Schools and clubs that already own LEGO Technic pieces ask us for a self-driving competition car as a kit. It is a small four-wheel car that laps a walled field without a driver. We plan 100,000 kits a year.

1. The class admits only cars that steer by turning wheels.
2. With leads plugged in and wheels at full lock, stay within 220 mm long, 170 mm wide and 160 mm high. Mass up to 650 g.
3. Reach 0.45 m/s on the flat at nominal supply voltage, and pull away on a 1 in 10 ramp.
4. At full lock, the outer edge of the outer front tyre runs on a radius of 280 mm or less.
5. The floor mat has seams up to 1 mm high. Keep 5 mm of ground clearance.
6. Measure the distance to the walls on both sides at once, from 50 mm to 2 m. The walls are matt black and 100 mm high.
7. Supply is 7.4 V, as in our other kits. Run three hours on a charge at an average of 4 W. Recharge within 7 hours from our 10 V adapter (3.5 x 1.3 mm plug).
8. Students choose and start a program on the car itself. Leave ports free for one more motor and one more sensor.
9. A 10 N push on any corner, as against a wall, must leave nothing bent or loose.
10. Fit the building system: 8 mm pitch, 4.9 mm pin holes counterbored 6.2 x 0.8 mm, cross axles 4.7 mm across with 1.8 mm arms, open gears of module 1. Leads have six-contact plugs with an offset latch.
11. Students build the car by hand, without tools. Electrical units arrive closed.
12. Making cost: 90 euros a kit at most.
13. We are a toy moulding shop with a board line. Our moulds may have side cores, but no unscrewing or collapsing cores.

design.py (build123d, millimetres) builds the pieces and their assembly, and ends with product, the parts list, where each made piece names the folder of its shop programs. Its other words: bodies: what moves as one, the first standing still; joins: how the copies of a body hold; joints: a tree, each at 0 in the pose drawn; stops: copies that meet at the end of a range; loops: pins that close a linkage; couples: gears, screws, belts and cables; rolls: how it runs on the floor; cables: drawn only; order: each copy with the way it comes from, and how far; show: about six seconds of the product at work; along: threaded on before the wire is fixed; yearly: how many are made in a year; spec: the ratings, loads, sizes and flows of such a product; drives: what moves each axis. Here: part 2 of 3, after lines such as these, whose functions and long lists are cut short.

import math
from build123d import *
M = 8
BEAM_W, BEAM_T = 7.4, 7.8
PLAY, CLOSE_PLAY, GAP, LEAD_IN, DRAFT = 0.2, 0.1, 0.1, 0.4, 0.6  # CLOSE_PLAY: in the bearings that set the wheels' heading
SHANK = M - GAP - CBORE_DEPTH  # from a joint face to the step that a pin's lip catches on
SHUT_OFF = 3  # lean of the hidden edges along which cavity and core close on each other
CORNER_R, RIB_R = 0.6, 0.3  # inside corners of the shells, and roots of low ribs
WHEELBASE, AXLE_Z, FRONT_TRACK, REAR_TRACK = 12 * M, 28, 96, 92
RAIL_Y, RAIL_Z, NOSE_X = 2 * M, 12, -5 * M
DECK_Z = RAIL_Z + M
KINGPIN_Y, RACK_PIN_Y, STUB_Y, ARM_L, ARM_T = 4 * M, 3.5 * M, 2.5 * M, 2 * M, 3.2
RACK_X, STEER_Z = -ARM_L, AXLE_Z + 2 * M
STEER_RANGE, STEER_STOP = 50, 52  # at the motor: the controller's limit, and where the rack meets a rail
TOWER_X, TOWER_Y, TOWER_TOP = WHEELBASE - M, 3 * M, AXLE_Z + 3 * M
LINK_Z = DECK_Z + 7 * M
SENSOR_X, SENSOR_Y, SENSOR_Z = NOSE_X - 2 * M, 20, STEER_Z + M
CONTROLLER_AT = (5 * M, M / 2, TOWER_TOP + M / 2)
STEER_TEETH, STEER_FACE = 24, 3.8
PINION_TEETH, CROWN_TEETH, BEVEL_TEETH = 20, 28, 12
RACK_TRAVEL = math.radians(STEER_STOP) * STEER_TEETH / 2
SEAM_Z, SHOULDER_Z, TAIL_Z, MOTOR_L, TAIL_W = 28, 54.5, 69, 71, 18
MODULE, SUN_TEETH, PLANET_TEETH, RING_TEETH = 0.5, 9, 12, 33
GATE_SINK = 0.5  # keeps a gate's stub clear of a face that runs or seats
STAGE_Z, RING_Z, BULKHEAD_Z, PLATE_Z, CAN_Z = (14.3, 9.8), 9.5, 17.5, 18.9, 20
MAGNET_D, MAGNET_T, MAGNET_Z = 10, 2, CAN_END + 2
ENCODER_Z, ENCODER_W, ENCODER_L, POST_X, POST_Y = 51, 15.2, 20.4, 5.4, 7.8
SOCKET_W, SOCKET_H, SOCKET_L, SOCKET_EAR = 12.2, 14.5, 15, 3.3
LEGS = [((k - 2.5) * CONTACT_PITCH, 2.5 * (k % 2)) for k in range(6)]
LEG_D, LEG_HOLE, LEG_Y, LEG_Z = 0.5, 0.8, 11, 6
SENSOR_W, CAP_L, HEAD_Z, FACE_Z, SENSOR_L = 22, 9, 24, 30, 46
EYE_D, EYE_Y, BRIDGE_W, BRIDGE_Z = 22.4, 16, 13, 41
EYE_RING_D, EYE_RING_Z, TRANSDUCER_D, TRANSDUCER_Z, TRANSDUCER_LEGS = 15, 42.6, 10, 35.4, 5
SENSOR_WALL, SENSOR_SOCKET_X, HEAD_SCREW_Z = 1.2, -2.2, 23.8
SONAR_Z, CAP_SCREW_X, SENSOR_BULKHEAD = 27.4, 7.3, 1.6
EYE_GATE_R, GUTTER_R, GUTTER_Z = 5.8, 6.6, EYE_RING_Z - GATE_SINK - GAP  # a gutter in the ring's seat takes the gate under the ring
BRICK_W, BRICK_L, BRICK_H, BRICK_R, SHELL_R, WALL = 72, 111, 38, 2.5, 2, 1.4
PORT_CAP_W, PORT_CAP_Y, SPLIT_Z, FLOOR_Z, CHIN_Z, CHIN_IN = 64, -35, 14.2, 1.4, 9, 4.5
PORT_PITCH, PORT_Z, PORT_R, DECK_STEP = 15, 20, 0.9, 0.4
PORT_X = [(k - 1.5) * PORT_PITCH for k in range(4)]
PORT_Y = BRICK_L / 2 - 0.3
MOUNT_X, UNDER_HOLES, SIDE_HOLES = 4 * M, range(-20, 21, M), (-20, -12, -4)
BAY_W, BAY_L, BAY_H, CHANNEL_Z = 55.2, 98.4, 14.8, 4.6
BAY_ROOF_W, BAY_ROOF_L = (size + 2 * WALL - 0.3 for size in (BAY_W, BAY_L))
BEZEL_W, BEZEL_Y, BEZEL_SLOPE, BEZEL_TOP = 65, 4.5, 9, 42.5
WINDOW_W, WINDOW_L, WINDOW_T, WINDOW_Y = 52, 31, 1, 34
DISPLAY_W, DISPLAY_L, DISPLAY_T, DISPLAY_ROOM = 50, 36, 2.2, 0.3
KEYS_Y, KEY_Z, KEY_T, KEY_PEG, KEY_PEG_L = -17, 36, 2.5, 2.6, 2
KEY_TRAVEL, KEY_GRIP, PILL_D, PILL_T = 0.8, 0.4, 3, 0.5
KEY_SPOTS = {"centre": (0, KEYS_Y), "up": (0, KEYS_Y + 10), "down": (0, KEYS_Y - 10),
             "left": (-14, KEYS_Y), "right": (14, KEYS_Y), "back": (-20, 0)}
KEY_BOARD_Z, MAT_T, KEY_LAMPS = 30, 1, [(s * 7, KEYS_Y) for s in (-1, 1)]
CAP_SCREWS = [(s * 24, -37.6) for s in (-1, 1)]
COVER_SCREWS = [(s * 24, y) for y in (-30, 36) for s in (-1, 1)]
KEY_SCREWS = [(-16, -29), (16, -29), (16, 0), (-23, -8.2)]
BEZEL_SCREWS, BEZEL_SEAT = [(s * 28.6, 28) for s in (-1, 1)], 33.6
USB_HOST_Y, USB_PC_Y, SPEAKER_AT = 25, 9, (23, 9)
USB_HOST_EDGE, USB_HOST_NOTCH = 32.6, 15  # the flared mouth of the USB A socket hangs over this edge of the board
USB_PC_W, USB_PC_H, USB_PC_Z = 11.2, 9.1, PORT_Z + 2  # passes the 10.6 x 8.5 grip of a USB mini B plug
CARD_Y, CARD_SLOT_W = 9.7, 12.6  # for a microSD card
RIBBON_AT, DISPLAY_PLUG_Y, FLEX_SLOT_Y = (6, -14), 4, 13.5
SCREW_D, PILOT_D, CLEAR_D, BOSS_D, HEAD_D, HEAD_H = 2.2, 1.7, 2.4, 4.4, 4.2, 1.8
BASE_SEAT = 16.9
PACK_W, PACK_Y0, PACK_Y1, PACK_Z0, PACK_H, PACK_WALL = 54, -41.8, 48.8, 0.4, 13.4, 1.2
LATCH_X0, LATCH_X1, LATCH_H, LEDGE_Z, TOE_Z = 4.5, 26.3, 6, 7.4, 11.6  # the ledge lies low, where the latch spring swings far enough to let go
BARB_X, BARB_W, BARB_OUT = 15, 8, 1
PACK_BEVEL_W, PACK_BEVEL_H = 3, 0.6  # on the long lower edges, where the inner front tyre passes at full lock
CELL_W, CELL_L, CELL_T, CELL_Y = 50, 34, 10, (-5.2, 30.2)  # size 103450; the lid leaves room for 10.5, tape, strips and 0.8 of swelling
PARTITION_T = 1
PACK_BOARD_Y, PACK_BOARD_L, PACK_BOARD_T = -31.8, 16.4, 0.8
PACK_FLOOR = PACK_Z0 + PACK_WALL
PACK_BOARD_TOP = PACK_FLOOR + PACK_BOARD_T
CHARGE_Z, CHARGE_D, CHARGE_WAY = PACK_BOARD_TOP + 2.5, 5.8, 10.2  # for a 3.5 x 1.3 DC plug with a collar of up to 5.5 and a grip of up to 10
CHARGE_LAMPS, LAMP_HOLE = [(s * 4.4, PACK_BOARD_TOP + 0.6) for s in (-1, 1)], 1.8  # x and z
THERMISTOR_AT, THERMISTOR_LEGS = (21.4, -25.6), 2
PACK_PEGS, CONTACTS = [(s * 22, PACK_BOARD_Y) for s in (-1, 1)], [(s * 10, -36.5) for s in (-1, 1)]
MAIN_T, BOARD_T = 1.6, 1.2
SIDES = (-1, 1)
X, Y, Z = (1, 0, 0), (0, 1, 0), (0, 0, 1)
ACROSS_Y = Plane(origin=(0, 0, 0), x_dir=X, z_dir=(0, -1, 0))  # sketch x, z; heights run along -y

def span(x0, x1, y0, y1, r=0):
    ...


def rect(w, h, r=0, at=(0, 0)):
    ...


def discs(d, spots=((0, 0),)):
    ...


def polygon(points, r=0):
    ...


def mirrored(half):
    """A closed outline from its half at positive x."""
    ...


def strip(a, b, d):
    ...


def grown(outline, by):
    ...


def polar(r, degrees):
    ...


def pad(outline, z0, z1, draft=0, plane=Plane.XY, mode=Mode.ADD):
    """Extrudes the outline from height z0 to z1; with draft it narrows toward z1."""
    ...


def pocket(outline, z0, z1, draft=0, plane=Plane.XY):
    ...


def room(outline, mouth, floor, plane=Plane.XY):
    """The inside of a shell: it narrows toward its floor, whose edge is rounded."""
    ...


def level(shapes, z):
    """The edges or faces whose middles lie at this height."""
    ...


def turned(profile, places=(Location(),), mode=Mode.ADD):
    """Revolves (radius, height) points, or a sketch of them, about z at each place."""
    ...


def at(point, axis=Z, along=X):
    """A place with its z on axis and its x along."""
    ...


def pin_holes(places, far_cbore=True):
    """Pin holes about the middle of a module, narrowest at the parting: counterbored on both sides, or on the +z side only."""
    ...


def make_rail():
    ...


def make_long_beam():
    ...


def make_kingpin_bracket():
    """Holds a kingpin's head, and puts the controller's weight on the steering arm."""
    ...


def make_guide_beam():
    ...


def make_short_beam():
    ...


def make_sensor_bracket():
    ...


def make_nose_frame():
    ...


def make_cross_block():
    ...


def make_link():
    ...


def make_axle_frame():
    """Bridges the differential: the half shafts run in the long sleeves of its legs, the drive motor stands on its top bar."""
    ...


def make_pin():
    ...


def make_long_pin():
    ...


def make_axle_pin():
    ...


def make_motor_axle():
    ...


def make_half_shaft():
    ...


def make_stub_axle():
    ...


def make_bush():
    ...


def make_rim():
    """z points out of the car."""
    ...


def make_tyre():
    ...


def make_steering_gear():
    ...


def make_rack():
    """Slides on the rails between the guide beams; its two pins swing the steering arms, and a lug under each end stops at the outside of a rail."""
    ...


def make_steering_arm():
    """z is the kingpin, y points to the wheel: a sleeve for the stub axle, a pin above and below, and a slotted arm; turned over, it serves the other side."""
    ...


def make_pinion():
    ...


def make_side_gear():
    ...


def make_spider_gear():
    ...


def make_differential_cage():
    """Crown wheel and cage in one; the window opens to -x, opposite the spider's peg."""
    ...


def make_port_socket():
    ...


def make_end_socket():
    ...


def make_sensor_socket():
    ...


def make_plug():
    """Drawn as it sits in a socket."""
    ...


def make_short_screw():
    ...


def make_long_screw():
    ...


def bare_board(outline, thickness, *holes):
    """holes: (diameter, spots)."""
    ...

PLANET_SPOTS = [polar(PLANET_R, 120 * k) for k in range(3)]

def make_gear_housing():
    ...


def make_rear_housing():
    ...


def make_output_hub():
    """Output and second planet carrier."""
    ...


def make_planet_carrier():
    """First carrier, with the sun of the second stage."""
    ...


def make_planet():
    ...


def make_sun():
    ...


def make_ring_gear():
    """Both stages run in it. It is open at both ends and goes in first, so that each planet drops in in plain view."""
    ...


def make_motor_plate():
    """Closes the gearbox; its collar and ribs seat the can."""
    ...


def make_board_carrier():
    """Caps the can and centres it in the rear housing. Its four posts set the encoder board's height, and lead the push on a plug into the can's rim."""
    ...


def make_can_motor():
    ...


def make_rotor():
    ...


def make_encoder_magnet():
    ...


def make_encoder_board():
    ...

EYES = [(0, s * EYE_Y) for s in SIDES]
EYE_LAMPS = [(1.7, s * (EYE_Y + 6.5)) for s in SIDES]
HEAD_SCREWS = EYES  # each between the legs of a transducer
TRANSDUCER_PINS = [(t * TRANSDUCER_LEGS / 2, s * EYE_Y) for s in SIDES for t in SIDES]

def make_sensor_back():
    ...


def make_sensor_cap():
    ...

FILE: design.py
def make_sensor_face():
    r, w, web = EYE_D / 2 - 0.1, SENSOR_W / 2 - 0.1, TRANSDUCER_Z - SENSOR_WALL
    ring, seat, under = EYE_RING_D / 2, TRANSDUCER_D / 2 + GAP, GUTTER_Z - SENSOR_WALL
    eyes = [Pos(*spot) for spot in EYES]
    with BuildSketch() as barrel:
        with BuildLine():
            Polyline((ring, SENSOR_L - 1.3), (0, SENSOR_L - 1.3), (0, FACE_Z), (r, FACE_Z), (r - 0.2, SENSOR_L - 1))
            ThreePointArc((r - 0.2, SENSOR_L - 1), (r - 0.6, SENSOR_L - 0.2), (r - 1.4, SENSOR_L))
            Line((r - 1.4, SENSOR_L), (ring, SENSOR_L - 1.3))
        make_face()
    with BuildPart() as part:
        pad(polygon([(w, FACE_Z), (w - 0.1, BRIDGE_Z - 4), (BRIDGE_W / 2, BRIDGE_Z), (-BRIDGE_W / 2, BRIDGE_Z), (1.6 - w, BRIDGE_Z - 3), (1.5 - w, FACE_Z)]), -EYE_Y, EYE_Y, plane=ACROSS_Y)
        pad(polygon(mirrored([(w - 3, -10), (w - 0.05, -5), (w - 0.05, 5), (w - 3, 10)])), FACE_Z, SENSOR_L, DRAFT, mode=Mode.INTERSECT)
        turned(barrel.sketch, eyes)
        turned([(0, FACE_Z), (r - 1.3, FACE_Z), (r - 1.5, EYE_RING_Z - SENSOR_WALL), (ring + 0.9, EYE_RING_Z - SENSOR_WALL), (ring + 0.3, under),
                (seat + 1.3, under), (seat + 1.1, web), (0, web)], eyes, Mode.SUBTRACT)
        pocket(span(-7.3, 7.3, -10, 10), FACE_Z, web, DRAFT)
        pocket(span(-7.2, 7.2, -5, 5, 1), web - 1, BRIDGE_Z - 3, DRAFT)
        turned([(0, TRANSDUCER_Z), (seat, TRANSDUCER_Z), (seat + 0.1, GUTTER_Z), (GUTTER_R, GUTTER_Z), (GUTTER_R, EYE_RING_Z), (ring, EYE_RING_Z), (ring, SENSOR_L), (0, SENSOR_L)], eyes, Mode.SUBTRACT)
        for x, y in HEAD_SCREWS:  # the screw boss also guides the transducer's legs into the board
            pad(strip((x - 2, y), (x + 2, y), BOSS_D), web, SONAR_Z + BOARD_T, DRAFT)
        pocket(discs(PILOT_D + GAP, HEAD_SCREWS), SONAR_Z + BOARD_T, TRANSDUCER_Z, DRAFT)
        pocket(discs(1.1, TRANSDUCER_PINS), TRANSDUCER_Z, SONAR_Z, DRAFT)
        pocket(discs(1.3, EYE_LAMPS), EYE_RING_Z, under)  # lets each lamp into its ring
    return part.part


def make_eye_ring():
    r = EYE_RING_D / 2 - 0.03
    with BuildPart() as part:
        turned([(4, 0), (r - 0.3, 0), (r, 0.3), (r, 1.9), (5.6, 1.5), (5.3, 2.6), (4.2, 2.6)])
    return part.part


def make_transducer():
    height = EYE_RING_Z - TRANSDUCER_Z - GAP
    with BuildPart() as part:
        pad(discs(TRANSDUCER_D), 0, height)
        mesh = [(i * 1.3, j * 1.3) for i in range(-3, 4) for j in range(-3, 4) if math.hypot(i, j) < 2.9]
        pocket(Sketch() + [rect(1, 1, at=spot) for spot in mesh], height, height - 0.8)
        pad(discs(0.7, [(s * TRANSDUCER_LEGS / 2, 0) for s in SIDES]), 0, SONAR_Z - TRANSDUCER_Z - 1)
    return part.part


SONAR_OUTLINE = mirrored([(5, -24), (8.2, -20), (8.2, -12), (7, -10), (7, -7), (8.2, -5), (8.2, 5), (7, 7), (7, 10), (8.2, 12), (8.2, 20), (5, 24)])


def make_sonar_board():
    return bare_board(polygon(SONAR_OUTLINE), BOARD_T, (CLEAR_D, HEAD_SCREWS), (LEG_HOLE, TRANSDUCER_PINS))


# ======== Controller; the sensor ports look along -y
def pad_x(outline, x0, x1, mode=Mode.ADD):
    """Extrudes an outline in y and z across the controller."""
    pad(outline, x0, x1, plane=Plane.YZ, mode=mode)


def chin(wall=0):
    """The base's side view, with its bevelled ends."""
    y = BRICK_L / 2 - wall
    return polygon(mirrored([(y - CHIN_IN, FLOOR_Z + wall / 2), (y + 0.1, CHIN_Z + wall / 2), (y + 0.7, BRICK_H)]))


def base_channel():
    """The room between the base's outer skin and the wall of the battery bay."""
    x0, y0, x1 = BAY_ROOF_W / 2, BAY_ROOF_L / 2, PORT_CAP_W / 2 - WALL
    skin, lean = chin(WALL + 0.2), SPLIT_Z * math.tan(math.radians(DRAFT))
    with BuildSketch() as trough:
        add(skin & polygon([(y0, SPLIT_Z), (y0 + lean, 0), (BRICK_L, 0), (BRICK_L, SPLIT_Z)]))
        fillet(trough.vertices().sort_by(Axis.Y)[0], CORNER_R)
    with BuildPart() as part:
        add([room(span(s * x0, s * x1, t * (UNDER_HOLES[-1] + 5.3), t * BRICK_L, 0.8), SPLIT_Z, CHANNEL_Z) for s in SIDES for t in SIDES])
        add(room(span(-x1, x1, -y0, WALL + GAP - BRICK_L / 2, 0.8), SPLIT_Z, CHARGE_Z + CHARGE_WAY / 2 + 1.1))
        pad_x(trough.sketch, -(x0 + x1) / 2, (x0 + x1) / 2)
        pad_x(skin, -BRICK_W, BRICK_W, Mode.INTERSECT)
    return part.part


def base_flange():
    """Carries the cover, which is wider than the base; its root is rounded."""
    under = SPLIT_Z - WALL
    with BuildPart() as part:
        pad(rect(PORT_CAP_W, BRICK_L, BRICK_R), SPLIT_Z, 0, DRAFT)
        pad(rect(2 * BRICK_W, 2 * BRICK_L), SPLIT_Z, under)
        fillet(level(part.faces(), under)[0].inner_wires()[0].edges(), CORNER_R)
        pad(span(-BRICK_W / 2, BRICK_W / 2, PORT_CAP_Y, BRICK_L / 2, BRICK_R) - rect(PORT_CAP_W - 2, BRICK_L - 2), SPLIT_Z, under - WALL, mode=Mode.INTERSECT)
    return part.part


def side_recess():
    """In y and z: the room over the bottom rail, where the tips of the pins come out."""
    y0, y1, y2, floor, top = UNDER_HOLES[0] - M / 2, SIDE_HOLES[-1] + M / 2, UNDER_HOLES[-1] + M / 2, SHANK - GAP, PORT_Z - BEAM_T / 2
    return polygon([(y0, floor), (y2, floor), (y2, SPLIT_Z - WALL), (y1, SPLIT_Z - WALL), (y1, top), (y0, top)])


def ledge_windows():
    """Where the pack's latches and toes catch."""
    return [pad(span(s * BARB_X - 5, s * BARB_X + 5, t * (BAY_L / 2 + 2), t * (BAY_L / 2 - 1.2)), BAY_H + WALL, ledge, SHUT_OFF, mode=Mode.PRIVATE)
            for s in SIDES for t, ledge in zip(SIDES, (LEDGE_Z, TOE_Z))]


def make_controller_base():
    half, roof, inner = BRICK_W / 2, BAY_H + WALL, MOUNT_X - M / 2 + 0.9
    block = (SIDE_HOLES[0] - M / 2, SIDE_HOLES[-1] + M / 2)
    screws = CAP_SCREWS + COVER_SCREWS
    with BuildPart() as part:
        pad(rect(PORT_CAP_W, BRICK_L, BRICK_R), SPLIT_Z, 0, DRAFT)
        pad_x(chin(), -half, half, Mode.INTERSECT)
        add(base_channel(), mode=Mode.SUBTRACT)
        add(base_flange())
        pad(rect(BAY_ROOF_W, BAY_ROOF_L, 1.35), SPLIT_Z, roof)
        for s in SIDES:  # bottom rails and side blocks with the pin holes, tongues under the sockets
            pad(strip((s * MOUNT_X, UNDER_HOLES[0]), (s * MOUNT_X, UNDER_HOLES[-1]), BEAM_T), SHANK, GAP, DRAFT)
            pad(span(s * inner, s * (half - GAP), block[0] - WALL, block[1] + WALL), SPLIT_Z - GAP, PORT_Z + BEAM_T / 2, DRAFT)
            pad(span(PORT_X[0] - SOCKET_W / 2, PORT_X[-1] + SOCKET_W / 2, s * (BRICK_L / 2 - WALL), s * BRICK_L / 2), SPLIT_Z, PORT_Z - GAP, DRAFT)
            pad(span(s * (inner - 1), s * (inner + 1), block[0] - 1, block[1] + 1), SPLIT_Z - GAP, roof)
            pocket(side_recess(), s * half, s * (inner + PLAY), DRAFT, Plane.YZ)
        pad(rect(WALL - GAP, CARD_SLOT_W - 2 * PLAY, at=((WALL + GAP) / 2 - half, CARD_Y)), SPLIT_Z, roof - GAP, DRAFT)  # tongue under the card
        add(room(rect(BAY_W, BAY_L, 1), FLOOR_Z - 1, BAY_H), mode=Mode.SUBTRACT)
        pocket(span(-LATCH_X1 - 0.4, LATCH_X1 + 0.4, -BRICK_L, 0), 0, LATCH_H + 0.3, DRAFT)
        pocket(strip((0, 0), (0, CHARGE_Z), CHARGE_WAY), BAY_L / 2 - 1, BRICK_L, plane=ACROSS_Y)
        add(ledge_windows(), mode=Mode.SUBTRACT)
        pad(discs(7.2, screws), roof, PORT_Z - MAIN_T)
        pocket(discs(HEAD_D + 0.5, screws), BAY_H, BASE_SEAT)
        pocket(discs(CLEAR_D, screws), BASE_SEAT, PORT_Z)
        pocket(discs(3.6, CONTACTS), BAY_H, roof)
        pin_holes([at((s * MOUNT_X, y, M / 2), (0, 0, -1)) for s in SIDES for y in UNDER_HOLES], False)
        pin_holes([at((s * MOUNT_X, y, PORT_Z), (s, 0, 0), Z) for s in SIDES for y in SIDE_HOLES], False)
    return part.part


def port_notches(side):
    """Four socket windows over the notch for the base's tongue, in the end wall on that side."""
    y0, y1 = side * (BRICK_L / 2 - 4), side * (BRICK_L / 2 + 2)
    pocket(span(PORT_X[0] - SOCKET_W / 2 - 0.5, PORT_X[-1] + SOCKET_W / 2 + 0.5, y0, y1), SPLIT_Z, PORT_Z, DRAFT)
    half, high = SOCKET_W / 2 + 0.35, SOCKET_H + 0.3
    with BuildSketch(mode=Mode.PRIVATE) as window:
        add(polygon(mirrored([(half, PORT_Z), (half - high * math.tan(math.radians(DRAFT)), PORT_Z + high)])))
        fillet(window.vertices().group_by(Axis.Y)[-1], PORT_R)
    for x in PORT_X:
        pocket(Pos(x, 0) * window.sketch, -y0, -y1, plane=ACROSS_Y)


def screw_bosses(spots, top, end):
    pad(discs(BOSS_D + 0.4, spots), top, end, DRAFT)
    pocket(discs(PILOT_D + GAP, spots), end, min(top + 0.5, end + 7.2), DRAFT)


def shell_body(outline):
    """The outside of the cover or the port cap."""
    with BuildPart() as part:
        pad(outline, SPLIT_Z, BRICK_H, DRAFT)
        fillet(part.edges().group_by(Axis.Z)[-1], SHELL_R)
    return part.part


def cap_body():
    with BuildPart() as part:
        add(shell_body(span(-PORT_CAP_W / 2, PORT_CAP_W / 2, -BRICK_L / 2, 0, BRICK_R)))
        pad(span(-BRICK_W, BRICK_W, -BRICK_L, PORT_CAP_Y - GAP), SPLIT_Z, BRICK_H, DRAFT, mode=Mode.INTERSECT)
    return part.part


def make_port_cap():
    w, deck = PORT_CAP_W / 2 - WALL, BRICK_H - WALL
    with BuildPart() as part:
        add(cap_body())
        pocket(span(-w, w, WALL - BRICK_L / 2, 0, 1), SPLIT_Z, deck, DRAFT)
        port_notches(-1)
        screw_bosses(CAP_SCREWS, deck, PORT_Z)
    return part.part


def centre_key():
    return rect(8, 8, 1)


def arrow_key():
    """The up key; turned round, it is the down key."""
    return polygon(mirrored([(4.2, 15), (10, 8.3), (7.8, 5.4), (7.8, 0.7), (5.4, 0.7), (5.4, 5.4)]), 0.5)


def side_key():
    return span(9.2, 15.8, -4.2, 4.2, 0.6) + discs(8.4, [(15.8, 0)]) + span(14, 15.8, -4.2, 4.2)


def back_key():
    return polygon([(-7.8, 3.8), (-7.8, -3.8), (4.6, -3.8), (7.8, -0.6), (7.8, 3.8)], 0.8)


def cluster(by=0):
    """The lit field round the five keys, with its strip to the display."""
    field = polygon(mirrored([(5 + by / 2, 16.4 + by), (13.6 + by, 6.8 + by / 2), (13.6 + by, -6.8 - by / 2), (5 + by / 2, -16.4 - by)]))
    return Pos(0, KEYS_Y) * (field + strip((-15.8, 0), (15.8, 0), 11.2 + 2 * by) + span(-0.9 - by, 0.9 + by, 0, BEZEL_Y - KEYS_Y + by))


def cover_body():
    return shell_body(span(-BRICK_W / 2, BRICK_W / 2, PORT_CAP_Y, BRICK_L / 2, BRICK_R))


def side_windows(side):
    """In y and z: USB A and USB mini B at -x, the speaker's grille at +x."""
    if side < 0:
        return rect(14, 7, 0.6, (USB_HOST_Y, PORT_Z + 3.5)) + rect(USB_PC_W, USB_PC_H, 0.6, (USB_PC_Y + GAP, USB_PC_Z))
    grille = [SPEAKER_AT[1] + 3 * k for k in range(-1, 4)]
    return Sketch() + [strip((y, 27), (y, 33), 1.4) for y in grille]


def side_notches(side):
    """From and to in y, and top: for the base's block with the pin holes, and at -x for the card."""
    block = SIDE_HOLES[0] - 5.6, SIDE_HOLES[-1] + 5.6, PORT_Z + M / 2
    card = CARD_Y - CARD_SLOT_W / 2, CARD_Y + CARD_SLOT_W / 2, PORT_Z - MAIN_T + PLAY
    return [block, card] if side < 0 else [block]


def make_controller_cover():
    w, end, deck = BRICK_W / 2, BRICK_L / 2, BRICK_H - WALL
    with BuildPart() as part:
        add(cover_body())
        pocket(span(-w + WALL, w - WALL, PORT_CAP_Y + WALL, end - WALL, 1), SPLIT_Z, deck, DRAFT)
        pocket(span(WALL - PORT_CAP_W / 2, PORT_CAP_W / 2 - WALL, -end, 0), SPLIT_Z, deck, DRAFT)
        for s in SIDES:
            for y0, y1, top in side_notches(s):
                pocket(span(s * (w - 2), s * BRICK_W, y0, y1), SPLIT_Z, top, DRAFT)
        port_notches(1)
        for s in SIDES:  # a low step along each side of the deck
            pocket(span(s * BEZEL_W / 2, s * BRICK_W, -BRICK_L, BRICK_L), BRICK_H, BRICK_H - DECK_STEP)
        screw_bosses(COVER_SCREWS, deck, PORT_Z)
        screw_bosses(KEY_SCREWS, deck, KEY_BOARD_Z + BOARD_T)
        pad(discs(BOSS_D + 2.8, BEZEL_SCREWS), deck, BEZEL_SEAT, DRAFT)
        pocket(discs(BOSS_D + 0.5, BEZEL_SCREWS), BRICK_H, BEZEL_SEAT + WALL)
        pocket(discs(CLEAR_D, BEZEL_SCREWS), BEZEL_SEAT, BRICK_H)
        pocket(cluster(GAP), deck, BRICK_H)
        pocket(Pos(KEY_SPOTS["back"]) * grown(back_key(), PLAY), deck, BRICK_H)
        pocket(rect(16, 2.4, 1, (0, FLEX_SLOT_Y)), deck, BRICK_H)
        for s in SIDES:  # ribs round the display
            pad(span(s * (DISPLAY_W / 2 + DISPLAY_ROOM), s * (DISPLAY_W / 2 + DISPLAY_ROOM + 1), WINDOW_Y, WINDOW_Y + 12), BRICK_H, BRICK_H + 1.5)
            for t in SIDES:
                pad(rect(10, 1, at=(s * 17, WINDOW_Y + t * (DISPLAY_L / 2 + DISPLAY_ROOM + 0.5))), BRICK_H, BRICK_H + 1.5)
            pocket(side_windows(s), s * (w + 1), s * (w - 2), plane=Plane.YZ)
    return part.part


def make_display_bezel():
    w, end, ceiling = BEZEL_W / 2, BRICK_L / 2 - 0.3, BRICK_H + DISPLAY_T + DISPLAY_ROOM
    rise = [(BEZEL_Y, BRICK_H + 1), (BEZEL_Y + BEZEL_SLOPE, BEZEL_TOP)]
    with BuildPart() as part:
        pad(span(-w, w, BEZEL_Y, end, 1.5), BRICK_H, BEZEL_TOP, 3)
        fillet(part.edges().group_by(Axis.Z)[-1], 1)
        pad_x(polygon([*rise, (rise[1][0], BEZEL_TOP + 1), (0, BEZEL_TOP + 1), (0, BRICK_H + 1)]), -BRICK_W, BRICK_W, Mode.SUBTRACT)
        pad_x(polygon([(BEZEL_Y + 2.5, BRICK_H), (BEZEL_Y + BEZEL_SLOPE, ceiling), (end - 1.6, ceiling), (end - 1.5, BRICK_H)]), 1.6 - w, w - 1.6, Mode.SUBTRACT)
        pocket(rect(WINDOW_W + 2 * PLAY, WINDOW_L + 2 * PLAY, 2 + PLAY, (0, WINDOW_Y)), BEZEL_TOP, BEZEL_TOP - WINDOW_T)
        pocket(rect(14, 2 * (GATE_SINK + PLAY), at=(0, WINDOW_Y + WINDOW_L / 2)), BEZEL_TOP, BEZEL_TOP - WINDOW_T)  # room for the window's gate
        pocket(rect(WINDOW_W - 9, WINDOW_L - 3, 0.5, (0, WINDOW_Y)), ceiling, BEZEL_TOP)
        groove = [(0, BRICK_H + 0.7), (BEZEL_Y + 0.4, BRICK_H + 0.7), (rise[1][0], BEZEL_TOP - 0.5), (WINDOW_Y, BEZEL_TOP - 0.5), (WINDOW_Y, BEZEL_TOP + 1), (0, BEZEL_TOP + 1)]
        pad_x(polygon(groove), -0.9, 0.9, Mode.SUBTRACT)
        pad(discs(BOSS_D + GAP, BEZEL_SCREWS), ceiling, BEZEL_SEAT + WALL, DRAFT)
        pocket(discs(PILOT_D, BEZEL_SCREWS), BEZEL_SEAT, ceiling + 0.4)
    return part.part


def make_window():
    with BuildPart() as part:
        pad(rect(WINDOW_W, WINDOW_L, 2), 0, WINDOW_T)
    return part.part


def make_display():
    with BuildPart() as part:
        pad(rect(DISPLAY_W, DISPLAY_L), 0, DISPLAY_T)
        pocket(rect(WINDOW_W - 10, WINDOW_L - 4), DISPLAY_T, DISPLAY_T - 0.2)
    return part.part


def key(outline, peg):
    with BuildPart() as part:
        pad(outline, 0, KEY_T)
        chamfer(part.edges().group_by(Axis.Z)[-1], 0.25)
        pad(discs(KEY_PEG, [peg]), 0, -KEY_PEG_L)
    return part.part


def make_centre_key():
    return key(centre_key(), (0, 0))


def make_arrow_key():
    return key(arrow_key(), (0, KEY_SPOTS["up"][1] - KEYS_Y))


def make_side_key():
    return key(side_key(), (KEY_SPOTS["right"][0], 0))


def make_back_key():
    return key(back_key(), (0, 0))


def make_light_guide():
    under = BRICK_H - WALL
    with BuildPart() as part:
        pad(cluster(-GAP), under, BRICK_H - GAP)
        pad(cluster(1), under, under - 1)
        pad(discs(2.2, [(s * 11.4, KEYS_Y + t * 8.2) for s in SIDES for t in SIDES]), under - 1, KEY_BOARD_Z + BOARD_T + MAT_T, DRAFT)
        for outline, turn in ((centre_key(), 0), (arrow_key(), 0), (arrow_key(), 180), (side_key(), 0), (side_key(), 180)):
            pocket(Pos(0, KEYS_Y) * Rot(0, 0, turn) * grown(outline, PLAY), under - 1, BRICK_H)
    return part.part


def make_key_mat():
    """A dome for each key; the pill that it is moulded onto closes a contact on the key board."""
    top = KEY_Z - KEY_BOARD_Z - BOARD_T
    domes = [Pos(spot) for spot in KEY_SPOTS.values()]
    with BuildPart() as part:
        pad(polygon([(-6, -32.5), (6, -32.5), (12, -26.5), (19.5, -25), (19.5, -9), (6, -1.5), (-14, -1.5), (-14, 5), (-25, 5), (-25, -5), (-19.5, -5), (-19.5, -25), (-12, -26.5)], 1), 0, MAT_T)
        turned([(0, 0), (4.2, 0), (4.2, MAT_T), (2.6, 2.4), (2.5, top), (0, top)], domes)
        turned([(0, 0), (3.5, 0), (3.4, 0.7), (2.15, 1.8), (PILL_D / 2 + 0.1, 1.8), (PILL_D / 2, KEY_TRAVEL + PILL_T), (0, KEY_TRAVEL + PILL_T)], domes, Mode.SUBTRACT)
        pocket(discs(KEY_PEG - KEY_GRIP, KEY_SPOTS.values()), top, top - KEY_PEG_L - GATE_SINK - GAP)  # with room for the gate on each peg
        pocket(Sketch() + [rect(3.4, 4.4, 0.6, spot) for spot in KEY_LAMPS], 0, MAT_T)
    return part.part


def make_contact_pill():
    with BuildPart() as part:
        pad(discs(PILL_D), 0, PILL_T)
    return part.part


KEY_BOARD_OUTLINE = [(-20.5, -33), (20.5, -33), (20.5, 9), (-26.5, 9), (-26.5, -24), (-20.5, -24)]


def make_key_board():
    return bare_board(polygon(KEY_BOARD_OUTLINE), BOARD_T, (CLEAR_D, KEY_SCREWS))


MAIN_END, MAIN_SIDE = BRICK_L / 2 - WALL - 0.3, 34
MAIN_OUTLINE = mirrored([(29.2, -MAIN_END), (29.2, -27), (27.4, -27), (27.4, 1.8), (MAIN_SIDE, 1.8), (MAIN_SIDE, 39), (29.2, 39), (29.2, MAIN_END)])
MAIN_OUTLINE[11:11] = [(x, USB_HOST_Y + s * USB_HOST_NOTCH / 2) for x, s in ((-MAIN_SIDE, 1), (-USB_HOST_EDGE, 1), (-USB_HOST_EDGE, -1), (-MAIN_SIDE, -1))]
PORT_LEGS = {(s, k): [(x - s * lx, s * (PORT_Y - LEG_Y - ly)) for lx, ly in LEGS] for s in SIDES for k, x in enumerate(PORT_X)}


def make_main_board():
    return bare_board(polygon(MAIN_OUTLINE), MAIN_T, (CLEAR_D, CAP_SCREWS + COVER_SCREWS), (LEG_HOLE, sum(PORT_LEGS.values(), [])))


def make_spring_contact():
    """Drawn pressed in by 1 mm."""
    reach = PORT_Z - MAIN_T - PACK_H
    with BuildPart() as part:
        turned([(0, 0), (1.5, 0), (1.5, -0.5), (1.1, -0.5), (1.1, 1.2 - reach), (0.7, 1.2 - reach), (0.7, 0.3 - reach), (0.4, -reach), (0, -reach)])
    return part.part


# ======== Battery pack, in the controller's frame
def pack_outline(wall=0):
    return span(wall - PACK_W / 2, PACK_W / 2 - wall, PACK_Y0 + wall, PACK_Y1 - wall, 2.5 - wall)


LATCH_Y = 0.3 - BAY_L / 2  # outer face of the latch springs


def charge_holes():
    """In x and z: for the charging plug, and for the red and the green lamp beside it."""
    return discs(CHARGE_D, [(0, CHARGE_Z)]) + discs(LAMP_HOLE, CHARGE_LAMPS)


def latch_sides(side):
    """The room that a latch spring takes from side to side."""
    return pad(span(side * (LATCH_X0 + 0.7), side * (LATCH_X1 - 0.7), -BRICK_L, 0), PACK_H, 0, SHUT_OFF, mode=Mode.PRIVATE)

def make_battery_tray():
    floor, top = PACK_FLOOR, PACK_H
    y1, y2 = LATCH_Y + 1.1, PACK_Y0 - 2.4
    bends = [(PACK_Y0 - 0.3, floor), (y2, floor), (y1 + 0.2, top - 1.1), (y2 - 1.4, top - 1.1)]
    with BuildSketch() as spring:
        add(polygon([(PACK_Y0 + 1, PACK_Z0), (PACK_Y0 + 1, top), (PACK_Y0 - 0.1, top), *bends[:2], (y2 - 0.3, top), (LATCH_Y + 0.1, top),
                     (LATCH_Y, PACK_Z0), (y1, PACK_Z0), *bends[2:], (y2 - 1.1, PACK_Z0)]))
        fillet([spring.vertices().sort_by_distance((*bend, 0))[0] for bend in bends], CORNER_R)
    with BuildPart() as part:
        pad(pack_outline(), top, PACK_Z0, DRAFT)
        pocket(pack_outline(PACK_WALL), top, floor, DRAFT)
        pad(rect(PACK_W - PACK_WALL, PARTITION_T, at=(0, sum(CELL_Y) / 2)), floor, floor + CELL_T - 1, DRAFT)  # keeps the two live cans apart
        fillet(level(part.edges(), floor) + level(part.edges(), floor + (CELL_T - 1) / 2), CORNER_R)
        pad(rect(CELL_W - 6, 1, 0.4, (0, CELL_Y[0] - CELL_L / 2 - PLAY - 0.5)), floor, floor + 3)
        fillet(level(part.edges(Select.LAST), floor), RIB_R)
        for s in SIDES:
            x0, x1 = sorted((s * LATCH_X0, s * LATCH_X1))
            add(pad(spring.sketch, x0, x1, plane=Plane.YZ, mode=Mode.PRIVATE) & latch_sides(s))  # hairpin spring
            side = s * PACK_W / 2
            pocket(polygon([(side - s * PACK_BEVEL_W, PACK_Z0), (side, PACK_Z0), (side, PACK_Z0 + PACK_BEVEL_H)]), -BRICK_L, BRICK_L, plane=ACROSS_Y)  # bevel
            pad(span(x0, x1, PACK_Z0, LATCH_H, 1.8), -LATCH_Y - 0.5, BRICK_L / 2, DRAFT, ACROSS_Y)  # finger tab
            add(room(span(x0 + 2, x1 - 2, 1.3 - BRICK_L / 2, LATCH_Y, 0.8), PACK_Z0 - 1, LATCH_H - 1.3), mode=Mode.SUBTRACT)
            barb = s * BARB_X - BARB_W / 2, s * BARB_X + BARB_W / 2
            pad_x(polygon([(LATCH_Y + 0.5, LEDGE_Z + GAP), (LATCH_Y - BARB_OUT, LEDGE_Z + GAP), (LATCH_Y - BARB_OUT, LEDGE_Z + 0.6), (LATCH_Y + 0.5, LEDGE_Z + 3.6)]), *barb)
            pad_x(polygon([(PACK_Y1 - 0.5, TOE_Z + GAP), (PACK_Y1 + BARB_OUT, TOE_Z + GAP), (PACK_Y1 + BARB_OUT, TOE_Z + 0.5), (PACK_Y1 - 0.2, top), (PACK_Y1 - 0.5, top)]), *barb)
        pad(discs(CLEAR_D - 2 * PLAY, PACK_PEGS), floor, PACK_BOARD_TOP)
        pocket(charge_holes(), -PACK_Y0 - 2, BRICK_L, plane=ACROSS_Y)
        pocket(discs(CHARGE_WAY, [(0, CHARGE_Z)]), -LATCH_Y - 1, BRICK_L, plane=ACROSS_Y)  # the tabs are hollowed for the plug's grip
    return part.part


def make_battery_lid():
    with BuildPart() as part:
        pad(pack_outline(), PACK_H, PACK_H + PACK_WALL)
        fillet(part.edges().group_by(Axis.Z)[-1], CORNER_R)
        pad(pack_outline(PACK_WALL + GAP) - pack_outline(PACK_WALL + 1.1), PACK_H, PACK_H - 0.5)
        pad(discs(3.4, PACK_PEGS), PACK_H, PACK_BOARD_TOP + 0.15, DRAFT)
        pocket(discs(3.6, CONTACTS), PACK_H, PACK_H + PACK_WALL)
    return part.part


def make_cell():
    with BuildPart() as part:
        pad(rect(CELL_L, CELL_T, 3), -CELL_W / 2, CELL_W / 2, plane=Plane.YZ)
    return part.part


def make_battery_board():
    return bare_board(rect(CELL_W, PACK_BOARD_L, 1), PACK_BOARD_T, (CLEAR_D, [(x, 0) for x, _ in PACK_PEGS]))


def make_contact_post():
    with BuildPart() as part:
        pad(discs(3), 0, PACK_H - PACK_BOARD_TOP)
    return part.part


def make_thermistor():
    """Its bead lies against the first cell, away from the charger's heat."""
    high, reach = CELL_T / 2 - PACK_BOARD_T, CELL_Y[0] - CELL_L / 2 - THERMISTOR_AT[1]
    with BuildPart() as part:
        pad(rect(THERMISTOR_LEGS + 1, 2, 0.9, (0, high)), 0.6, -reach, plane=ACROSS_Y)
        pad(discs(0.4, [(s * THERMISTOR_LEGS / 2, 0) for s in SIDES]), 0, high)
    return part.part


def make_charge_socket():
    with BuildPart() as part:  # barrel socket 3.5 x 1.3
        pad(span(-2.6, 2.6, 0, 9), 0, 5)
        pocket(discs(3.8, [(0, 2.5)]) - discs(1.3, [(0, 2.5)]), 0, -7.5, plane=ACROSS_Y)
    return part.part


# ======== Places; in each pair the left one (-y) comes first
def minus(v):
    return tuple(-c for c in v)


def toward(point, way):
    """A place for a pin, axle or bush."""
    return at(point, way, Y if way[0] else X)


def socket_place(mouth, inward, latch):
    """A socket or plug with the middle of its mouth at this point."""
    return at(Vector(mouth) - Vector(latch) * SOCKET_H / 2, latch, Vector(inward).cross(Vector(latch)))


CONTROLLER = Pos(CONTROLLER_AT)
MOTORS = {"steering": at((-M / 2, 0, STEER_Z), X, minus(Y)), "drive": Pos(WHEELBASE, 0, TOWER_TOP + M / 2)}
SENSORS = [at((SENSOR_X, s * SENSOR_Y, SENSOR_Z), (0, s, 0)) for s in SIDES]
APEX = (WHEELBASE, 0, AXLE_Z)
REAR_AXLE = Pos(APEX) * Rot(0, 180 / CROWN_TEETH, 0)  # turned by half a tooth of the crown wheel
CAGE = REAR_AXLE * at((0, 0, 0), Y, minus(Z))  # its window looks up, so that the loose gears lie in it while it is fitted
WHEELS = [axle_place * at((0, s * track / 2, 0), (0, s, 0)) for axle_place, track in ((Pos(0, 0, AXLE_Z), FRONT_TRACK), (REAR_AXLE, REAR_TRACK)) for s in SIDES]
PORTS = {name: CONTROLLER * socket_place((x, s * PORT_Y, PORT_Z + SOCKET_H / 2), (0, -s, 0), Z)
         for s, names in zip(SIDES, ("1234", "ABCD")) for name, x in zip(names, PORT_X)}
MOTOR_SOCKETS = [place * socket_place((0, 0, MOTOR_L), minus(Z), Y) for place in MOTORS.values()]
SENSOR_SOCKETS = [place * socket_place((SENSOR_SOCKET_X, 0, 0), Z, minus(X)) for place in SENSORS]
LEAD_PORTS = "BD43"  # steering motor, drive motor, left sensor, right sensor
PLUGS = [PORTS[name] for name in LEAD_PORTS] + MOTOR_SOCKETS + SENSOR_SOCKETS
COLUMN_Z = [AXLE_Z + k * M for k in (1, 2, 3)]

# Each pin: where its collar lies, the way it points, the piece it is pushed into, then those pushed onto it.
PINS, LONG_PINS, AXLE_PINS = [], [], []
for n, s in enumerate(SIDES, 1):
    y, out, upright, block = s * RAIL_Y, (0, s, 0), f"Upright-{n}", f"Cross block-{n + 4}"
    bracket, column = ("White bracket-1", "Tan bracket-1")[n - 1], [f"Kingpin bracket-{n}", f"Short beam-{n}", f"Short beam-{n + 2}", "Controller base-1"]
    on_rail = {-3: "Guide beam-1", -1: "Guide beam-2", 0: "Axle beam-1", 3: f"White beam-{n}", 4: f"White beam-{n}", 10: f"Cross block-{n + 2}"}
    PINS += [((k * M, y, RAIL_Z + M / 2), Z, f"Rail-{n}", piece) for k, piece in on_rail.items()]
    PINS += [((x, y, STEER_Z - M / 2), Z, "Nose frame-1", bracket) for x in (NOSE_X, NOSE_X + 2 * M)]
    PINS += [((NOSE_X, s * k * M, SENSOR_Z - M / 2), Z, bracket, f"Sensor back-{n}") for k in (3, 5)]
    PINS += [((x, s * (RAIL_Y - M / 2), AXLE_Z), out, "Gear housing-1", f"Cross block-{n}") for x in (M, 3 * M)]
    PINS += [((WHEELBASE - M / 2, y, AXLE_Z + M), minus(X), "Axle frame-1", block), ((WHEELBASE, s * M, TOWER_TOP + M / 2), Z, "Axle frame-1", "Gear housing-2")]
    PINS += [((TOWER_X, s * (TOWER_Y - M / 2), z), out, block, upright) for z in (AXLE_Z, AXLE_Z + 2 * M)]
    PINS += [((TOWER_X, s * (TOWER_Y - M / 2), DECK_Z), minus(out), upright, f"Cross block-{n + 2}")]
    PINS += [((TOWER_X - M / 2, s * 4 * M, LINK_Z), minus(X), f"Link-{n}", "Side beam-1")]
    PINS += [((TOWER_X - 1.5 * M, (s - 1) * M, LINK_Z), minus(X), "Side beam-1", "Controller base-1")]
    PINS += [((x, y, z + M / 2), Z, *pair) for x, z, pair in zip((M, 2 * M, M), COLUMN_Z, zip(column, column[1:]))]
    LONG_PINS += [((NOSE_X + 2 * M, s * M, DECK_Z + M / 2), Z, "Guide beam-1", "Short beam-5", "Nose frame-1"),
                  ((2 * M, y, DECK_Z + M / 2), Z, f"White beam-{n}", f"Cross block-{n}", column[0]),
                  ((3 * M, y, COLUMN_Z[0] + M / 2), Z, *column[:3])]
    AXLE_PINS += [((TOWER_X, s * (TOWER_Y + M / 2), LINK_Z + t * M), out, upright, f"Link-{n}") for t in SIDES]
PINS.append(((TOWER_X - M / 2, 2 * M, LINK_Z), minus(X), "Gear housing-2", "Side beam-1"))

if __name__ == "__main__":
    rail, long_beam, guide_beam, short_beam, bracket = make_rail(), make_long_beam(), make_guide_beam(), make_short_beam(), make_sensor_bracket()
    kingpin_bracket, motor_plate, board_carrier, sensor_socket = make_kingpin_bracket(), make_motor_plate(), make_board_carrier(), make_sensor_socket()
    cross_block, link, pin, long_pin, axle_pin, bush = make_cross_block(), make_link(), make_pin(), make_long_pin(), make_axle_pin(), make_bush()
    rim, tyre, arm, stub_axle, half_shaft, motor_axle = make_rim(), make_tyre(), make_steering_arm(), make_stub_axle(), make_half_shaft(), make_motor_axle()
    side_gear, gear_housing, rear_housing, hub, carrier = make_side_gear(), make_gear_housing(), make_rear_housing(), make_output_hub(), make_planet_carrier()
    planet, sun, ring_gear, can, rotor, magnet = make_planet(), make_sun(), make_ring_gear(), make_can_motor(), make_rotor(), make_encoder_magnet()
    encoder_board, sonar_board, end_socket, port_socket, plug = make_encoder_board(), make_sonar_board(), make_end_socket(), make_port_socket(), make_plug()
    back, cap, face, eye_ring, transducer = make_sensor_back(), make_sensor_cap(), make_sensor_face(), make_eye_ring(), make_transducer()
    arrow, side, cell, post, contact = make_arrow_key(), make_side_key(), make_cell(), make_contact_post(), make_spring_contact()
    short_screw, long_screw, pill = make_short_screw(), make_long_screw(), make_contact_pill()
    motors, keys, upward = MOTORS.values(), CONTROLLER * Pos(0, KEYS_Y, KEY_Z), Rot(180, 0, 0)
    assembly = Compound(children=[
        *[Pos(-3 * M, s * RAIL_Y, RAIL_Z) * rail for s in SIDES],  # Rail
        *[at((RACK_X + s * M, -RAIL_Y, DECK_Z), Z, Y) * guide_beam for s in SIDES],  # Guide beam
        at((0, -KINGPIN_Y, DECK_Z), Z, Y) * long_beam,  # Axle beam-1
        *[Pos(2 * M, s * RAIL_Y, DECK_Z) * short_beam for s in SIDES],  # White beam
        *[at((0, s * RAIL_Y, COLUMN_Z[0]), (0, 0, s)) * kingpin_bracket for s in SIDES],  # Kingpin bracket
        *[Pos(M, s * RAIL_Y, z) * short_beam for z in COLUMN_Z[1:] for s in SIDES],  # Short beam
        at((NOSE_X + 2 * M, -M, AXLE_Z), Z, Y) * short_beam,  # Short beam-5
        Pos(NOSE_X, 0, AXLE_Z + M) * make_nose_frame(),  # Nose frame-1
        at((NOSE_X, -RAIL_Y, STEER_Z), minus(Z)) * bracket,  # White bracket-1
        Pos(NOSE_X, RAIL_Y, STEER_Z) * bracket,  # Tan bracket-1
        *[at((x, s * RAIL_Y, z), Y) * cross_block for x, z in ((2 * M, AXLE_Z), (TOWER_X - M, DECK_Z)) for s in SIDES],  # Cross block
        *[at((TOWER_X, s * RAIL_Y, AXLE_Z + M), Y, Z) * cross_block for s in SIDES],  # Cross block
        at((WHEELBASE, 0, TOWER_TOP), X, Y) * make_axle_frame(),  # Axle frame-1
        *[at((TOWER_X, s * TOWER_Y, DECK_Z), Y, Z) * long_beam for s in SIDES],  # Upright
        *[at((TOWER_X, s * (TOWER_Y + M), LINK_Z), Y, Z) * link for s in SIDES],  # Link
        at((TOWER_X - M, -4 * M, LINK_Z), X, Y) * long_beam,  # Side beam-1
        *[toward(*p[:2]) * pin for p in PINS],  # Pin
        *[toward(*p[:2]) * long_pin for p in LONG_PINS],  # Long pin
        *[toward(*p[:2]) * axle_pin for p in AXLE_PINS],  # Axle pin
        *[place * rim for place in WHEELS],  # Rim
        *[place * tyre for place in WHEELS],  # Tyre
        *[REAR_AXLE * toward((0, s * 4 * M, 0), Y) * bush for s in SIDES],  # Bush
        toward((-M, 0, STEER_Z), X) * bush,  # Bush-3
        *[toward((0, s * STUB_Y, AXLE_Z), (0, s, 0)) * stub_axle for s in SIDES],  # Stub axle
        *[at((0, s * KINGPIN_Y, AXLE_Z), (0, 0, s)) * arm for s in SIDES],  # Steering arm
        Pos(RACK_X, 0, DECK_Z) * make_rack(),  # Rack-1
        toward((RACK_X, 0, STEER_Z), X) * make_steering_gear(),  # Steering gear-1
        *[place * Pos(0, 0, -M / 2) * motor_axle for place in motors],  # Motor axle
        at(APEX, Z, Y) * make_pinion(),  # Pinion-1
        CAGE * make_differential_cage(),  # Differential cage-1
        CAGE * at((0, 0, 0), X, Z) * Rot(0, 0, 180 / BEVEL_TEETH) * make_spider_gear(),  # Spider gear-1
        *[REAR_AXLE * toward((0, 0, 0), (0, s, 0)) * side_gear for s in SIDES],  # Side gear
        *[REAR_AXLE * toward((0, s * 4 * M, 0), Y) * half_shaft for s in SIDES],  # Half shaft
        *[place * gear_housing for place in motors],  # Gear housing
        *[place * rear_housing for place in motors],  # Rear housing
        *[place * hub for place in motors],  # Output hub
        *[place * carrier for place in motors],  # Planet carrier
        *[place * Pos(*spot, z) * Rot(0, 0, 180 / PLANET_TEETH) * planet for place in motors for z in STAGE_Z for spot in PLANET_SPOTS],  # Planet
        *[place * Pos(0, 0, STAGE_Z[0] + GAP) * sun for place in motors],  # Sun
        *[place * ring_gear for place in motors],  # Ring gear
        *[place * motor_plate for place in motors],  # Motor plate
        *[place * board_carrier for place in motors],  # Board carrier
        *[place * can for place in motors],  # Can motor
        *[place * rotor for place in motors],  # Rotor
        *[place * Pos(0, 0, MAGNET_Z) * magnet for place in motors],  # Encoder magnet
        *[place * Pos(0, 0, ENCODER_Z + BOARD_T) * Rot(0, 180, 0) * encoder_board for place in motors],  # Encoder board
        *[place * end_socket for place in MOTOR_SOCKETS],  # End socket
        *[place * sensor_socket for place in SENSOR_SOCKETS],  # Sensor socket
        *[place * back for place in SENSORS],  # Sensor back
        *[place * cap for place in SENSORS],  # Sensor cap
        *[place * face for place in SENSORS],  # Sensor face
        *[place * Pos(*eye, EYE_RING_Z) * eye_ring for place in SENSORS for eye in EYES],  # Eye ring
        *[place * Pos(*eye, TRANSDUCER_Z) * transducer for place in SENSORS for eye in EYES],  # Transducer
        *[place * Pos(0, 0, SONAR_Z) * sonar_board for place in SENSORS],  # Sonar board
        CONTROLLER * make_controller_base(),  # Controller base-1
        CONTROLLER * make_controller_cover(),  # Controller cover-1
        CONTROLLER * make_port_cap(),  # Port cap-1
        CONTROLLER * make_display_bezel(),  # Display bezel-1
        CONTROLLER * Pos(0, WINDOW_Y, BEZEL_TOP - WINDOW_T) * make_window(),  # Window-1
        CONTROLLER * Pos(0, WINDOW_Y, BRICK_H) * make_display(),  # Display-1
        CONTROLLER * make_light_guide(),  # Light guide-1
        keys * make_centre_key(),  # Centre key-1
        *[keys * Rot(0, 0, turn) * arrow for turn in (0, 180)],  # Arrow key
        *[keys * Rot(0, 0, turn) * side for turn in (0, 180)],  # Side key
        CONTROLLER * Pos(*KEY_SPOTS["back"], KEY_Z) * make_back_key(),  # Back key-1
        CONTROLLER * Pos(0, 0, KEY_BOARD_Z + BOARD_T) * make_key_mat(),  # Key mat-1
        *[CONTROLLER * Pos(*spot, KEY_BOARD_Z + BOARD_T + KEY_TRAVEL) * pill for spot in KEY_SPOTS.values()],  # Contact pill
        CONTROLLER * Pos(0, 0, KEY_BOARD_Z) * make_key_board(),  # Key board-1
        CONTROLLER * Pos(0, 0, PORT_Z - MAIN_T) * make_main_board(),  # Main board-1
        *[place * port_socket for place in PORTS.values()],  # Port socket
        *[CONTROLLER * Pos(*spot, PORT_Z - MAIN_T) * contact for spot in CONTACTS],  # Spring contact
        CONTROLLER * make_battery_tray(),  # Battery tray-1
        CONTROLLER * make_battery_lid(),  # Battery lid-1
        *[CONTROLLER * Pos(0, y, PACK_FLOOR + CELL_T / 2) * cell for y in CELL_Y],  # Cell
        CONTROLLER * Pos(0, PACK_BOARD_Y, PACK_FLOOR) * make_battery_board(),  # Battery board-1
        *[CONTROLLER * Pos(*spot, PACK_BOARD_TOP) * post for spot in CONTACTS],  # Contact post
        CONTROLLER * Pos(0, PACK_Y0 + PACK_WALL + 0.3, PACK_BOARD_TOP) * make_charge_socket(),  # Charge socket-1
        CONTROLLER * Pos(*THERMISTOR_AT, PACK_BOARD_TOP) * make_thermistor(),  # Thermistor-1
        *[CONTROLLER * Pos(*spot, BASE_SEAT) * upward * long_screw for spot in CAP_SCREWS + COVER_SCREWS],  # Long screw
        *[place * Pos(*spot, HEAD_SCREW_Z) * upward * long_screw for place in SENSORS for spot in HEAD_SCREWS],  # Long screw
        *[CONTROLLER * Pos(*spot, KEY_BOARD_Z) * upward * short_screw for spot in KEY_SCREWS],  # Short screw
        *[CONTROLLER * Pos(*spot, BEZEL_SEAT) * upward * short_screw for spot in BEZEL_SCREWS],  # Short screw
        *[place * Pos(CAP_SCREW_X, 0, SOCKET_L + GAP + SENSOR_BULKHEAD) * short_screw for place in SENSORS],  # Short screw
        *[place * plug for place in PLUGS],  # Plug
    ])


# ======== The product
def copies(piece, *numbers):
    return [f"{piece}-{n}" for n in numbers]


def made(folder, material, finish, **more):
    return {"folder": folder, "material": material, "finish": finish, **more}


def bought(name, material, finish, grams, **more):
    return {"bought": name, "material": material, "finish": finish, "grams": grams, **more}


GREY, DARK, WHITE, BLACK = "#a5aaad plastic", "#55595c plastic", "#f2f0e8 plastic", "#1b1b1d plastic"
TAN, BLUE, RED, POM = "#d9c190 plastic", "#1e78d2 plastic", "#b8201c plastic", "acetal (POM)"
BOARD_GREEN = "#1f6b3a plastic"
CAN_MOTOR = "brushed DC motor 130 size, 7.4 V, 7.7 ohm, 5600 rpm, 9 mN m stalled"
pieces = {
    "Rail": made("rail", "ABS", GREY), "Guide beam": made("guide_beam", "ABS", GREY), "Axle beam": made("long_beam", "ABS", GREY),
    "Kingpin bracket": made("kingpin_bracket", "ABS", GREY),
    "White beam": made("short_beam", "ABS", WHITE), "Short beam": made("short_beam", "ABS", GREY),
    "Upright": made("long_beam", "ABS", GREY), "Side beam": made("long_beam", "ABS", GREY),
    "White bracket": made("sensor_bracket", "ABS", WHITE), "Tan bracket": made("sensor_bracket", "ABS", TAN),
    "Nose frame": made("nose_frame", "ABS", DARK), "Axle frame": made("axle_frame", "ABS", GREY),
    "Cross block": made("cross_block", "ABS", GREY), "Link": made("link", "ABS", BLACK),
    "Pin": made("pin", POM, BLACK), "Axle pin": made("axle_pin", POM, BLUE),
    "Long pin": made("long_pin", POM, BLUE),
    "Motor axle": made("motor_axle", POM, GREY), "Half shaft": made("half_shaft", POM, GREY), "Stub axle": made("stub_axle", POM, "#7d8184 plastic"),
    "Bush": made("bush", "ABS", GREY), "Rim": made("rim", "ABS", "#b4b8b9 plastic"), "Tyre": made("tyre", "TPE", "black rubber"),
    "Steering gear": made("steering_gear", POM, "#35373a plastic"), "Rack": made("rack", "ABS", BLACK), "Steering arm": made("steering_arm", "PA6", GREY),
    "Pinion": made("pinion", POM, TAN), "Differential cage": made("differential_cage", "PA6", DARK),
    "Side gear": made("side_gear", POM, TAN), "Spider gear": made("spider_gear", POM, TAN),
    "Gear housing": made("gear_housing", "ABS", GREY), "Rear housing": made("rear_housing", "ABS", WHITE),
    "Output hub": made("output_hub", "PA6", RED), "Planet carrier": made("planet_carrier", "PA6", WHITE),
    "Planet": made("planet", POM, WHITE), "Sun": made("sun", "PA6", WHITE), "Ring gear": made("ring_gear", "PA6", BLACK),
    "Motor plate": made("motor_plate", "PA6", BLACK), "Board carrier": made("board_carrier", "PA6", BLACK),
    "Can motor": bought(CAN_MOTOR, "steel DC01", "zinc steel", 17), "Rotor": bought(CAN_MOTOR, "steel C45", "steel", 1),
    "Encoder magnet": bought("encoder magnet ring, 8 poles, 10 x 2", "ferrite", BLACK, 0.5),
    "Encoder board": made("encoder_board", "FR4", BOARD_GREEN),
    "End socket": bought("6P6C socket, offset latch, top entry, 1.5 A", "PBT-GF30", "#8d9192 plastic", 2.2, inside="#3a3d3f plastic"),
    "Sensor socket": bought("6P6C socket, offset latch, wired with four 60 mm leads to a keyed JST SH plug, 1 A", "PBT-GF30", "#8d9192 plastic", 2.2, inside="#3a3d3f plastic"),
    "Sensor back": made("sensor_back", "ABS", GREY), "Sensor cap": made("sensor_cap", "ABS", WHITE), "Sensor face": made("sensor_face", "ABS", BLACK),
    "Eye ring": made("eye_ring", "PC", "#7a1c18 plastic"),  # tinted and translucent
    "Transducer": bought("ultrasonic transducer 40 kHz, 10 mm, with mesh", "aluminium 5052-H32", "#6b4630 paint", 0.8),
    "Sonar board": made("sonar_board", "FR4", BOARD_GREEN),
    "Controller base": made("controller_base", "ABS", GREY), "Controller cover": made("controller_cover", "ABS", WHITE),
    "Port cap": made("port_cap", "ABS", GREY), "Display bezel": made("display_bezel", "ABS", GREY), "Window": made("window", "PC", "clear"),
    "Display": bought("monochrome LCD module 178 x 128, 3.3 V 1 mA, with flex lead", "glass", "#7f8873 plastic", 9),
    "Light guide": made("light_guide", "PC", "#4a4740 plastic"), "Centre key": made("centre_key", "ABS", DARK),
    "Arrow key": made("arrow_key", "ABS", GREY), "Side key": made("side_key", "ABS", GREY), "Back key": made("back_key", "ABS", GREY),
    "Key mat": made("key_mat", "silicone", "#d8d8d2 rubber"), "Contact pill": bought("conductive carbon pill 3 x 0.5", "silicone", "black rubber", 0.01),
    "Key board": made("key_board", "FR4", BOARD_GREEN), "Main board": made("main_board", "FR4", BOARD_GREEN),
    "Port socket": bought("6P6C socket, offset latch, side entry, 1.5 A", "PBT-GF30", "#9c9e99 plastic", 2.2, inside="#3a3d3f plastic"),
    "Spring contact": bought("spring-loaded contact pin, 3 A, 6 mm free", "brass C360", "gold", 0.1),
    "Battery tray": made("battery_tray", "ABS", WHITE), "Battery lid": made("battery_lid", "ABS", WHITE),
    "Cell": bought("lithium-ion cell 103450, 3.7 V 2.05 Ah", "aluminium 3003-H14", "aluminium", 39),
    "Battery board": made("battery_board", "FR4", BOARD_GREEN),
    "Contact post": bought("surface-mount contact post 3 x 11, 5 A", "brass C360", "gold", 0.5),
    "Charge socket": bought("DC barrel socket 3.5 x 1.3, 10 V 1 A", "PBT-GF30", BLACK, 0.6),
    "Thermistor": bought("NTC thermistor 10k, B 3435, epoxy bead on leads", "bakelite", BLACK, 0.05),
    "Long screw": {"bought": "TAPPING 2.2x9.5"}, "Short screw": {"bought": "TAPPING 2.2x6.5"},
    "Plug": bought("6P6C plug, offset latch, crimped on a flat six-core lead, 1.5 A", "PC", "clear", 5),  # the grams are those of a plug and half its lead
}

STEER_SCALE, DRIVE_RATIO = math.radians(STEER_TEETH / 2), CROWN_TEETH / PINION_TEETH
SPIDER_AXIS = (-polar(1, 180 / CROWN_TEETH)[1], 0, -polar(1, 180 / CROWN_TEETH)[0])
# The can is wound for the 7.4 V pack. Behind 1.6 ohm of pack, bridge and resettable fuse it stalls at 0.8 A and 7.5 mN m, and idles at 5500 rpm;
# 21.8 to 1 at 74% makes that the unit's 0.12 N m and 250 rpm. The running torque (0.56 A) is for spurts: the fuse holds 0.3 A for good, and opens at 0.6 A.
MOTOR_RATED, MOTOR_STALL, MOTOR_SPEED, BEVEL_EFFICIENCY = 0.08, 0.12, 250 * 6, 0.9  # N m, N m, degrees a second


def point(place, *local):
    return tuple((place * Pos(*local)).position)


def heading(place, local):
    return tuple(Vector(point(place, *local)) - place.position)


def hinge(name, on, moves, where, axis, **more):
    return {"name": name, "type": "hinge", "on": on, "moves": moves, "at": where, "axis": axis, **more}


def put(names, way=None, travel=30):
    step = {"put": [names] if isinstance(names, str) else list(names)}
    return {**step, "from": way, "travel": travel} if way else step


def group(name, steps, way=None, travel=40):
    return [{"group": name, "steps": steps}, put("@" + name, way, travel)]


PIN_COPIES = [(f"{kind}-{n}", *pin[1:]) for kind, pins in (("Pin", PINS), ("Long pin", LONG_PINS), ("Axle pin", AXLE_PINS)) for n, pin in enumerate(pins, 1)]


def pins_into(*hosts):
    """Steps that push in the pins of these pieces, one for each way."""
    ways = {}
    for name, way, host, *_ in PIN_COPIES:
        if host in hosts:
            ways.setdefault(way, []).append(name)
    return [put(names, way, 10) for way, names in ways.items()]


bodies = {
    "chassis": ["Rail-1"],
    "steering shaft": ["Output hub-1", "Motor axle-1", "Bush-3", "Steering gear-1"], "rack": ["Rack-1"],
    "drive shaft": ["Output hub-2", "Motor axle-2", "Pinion-1"], "differential": ["Differential cage-1"], "spider": ["Spider gear-1"],
}
joints = [
    hinge("steering", "chassis", "steering shaft", (0, 0, STEER_Z), X, range=[-STEER_RANGE, STEER_RANGE]),
    {"name": "rack", "type": "slide", "on": "chassis", "moves": "rack", "at": (RACK_X, 0, DECK_Z), "axis": Y, "range": [-RACK_TRAVEL, RACK_TRAVEL]},
    hinge("rear axle", "chassis", "differential", APEX, minus(Y)),
    hinge("drive shaft", "chassis", "drive shaft", (WHEELBASE, 0, TOWER_TOP), Z),
    hinge("spider", "differential", "spider", tuple(Vector(APEX) + Vector(SPIDER_AXIS) * BEVEL_TEETH / 2), SPIDER_AXIS),
]
couples = [
    {"follows": "rack", "drive": "steering", "ratio": STEER_SCALE, "between": ["Rack-1", "Steering gear-1"]},
    {"follows": "drive shaft", "drive": "rear axle", "ratio": DRIVE_RATIO, "between": ["Pinion-1", "Differential cage-1"]},
    {"follows": "spider", "drive": "left half shaft", "ratio": -1, "between": ["Spider gear-1", "Side gear-1"]},
    {"follows": "right half shaft", "drive": "spider", "ratio": 1, "between": ["Side gear-2", "Spider gear-1"]},
]
joins = [[name, host, "snap"] for name, _, host, *_ in PIN_COPIES]
joins += [[name, held[-1], "press" if name.startswith("Axle") else "snap"] for name, _, *held in PIN_COPIES]
joins += [[name, middle, "press"] for name, _, *held in PIN_COPIES for middle in held[1:-1]]
joins += [["Motor axle-1", piece, "press"] for piece in ("Bush-3", "Steering gear-1")] + [["Motor axle-2", "Pinion-1", "press"]]
loops, stops, motor_steps, sensor_steps, cables = [], [], [], [], []
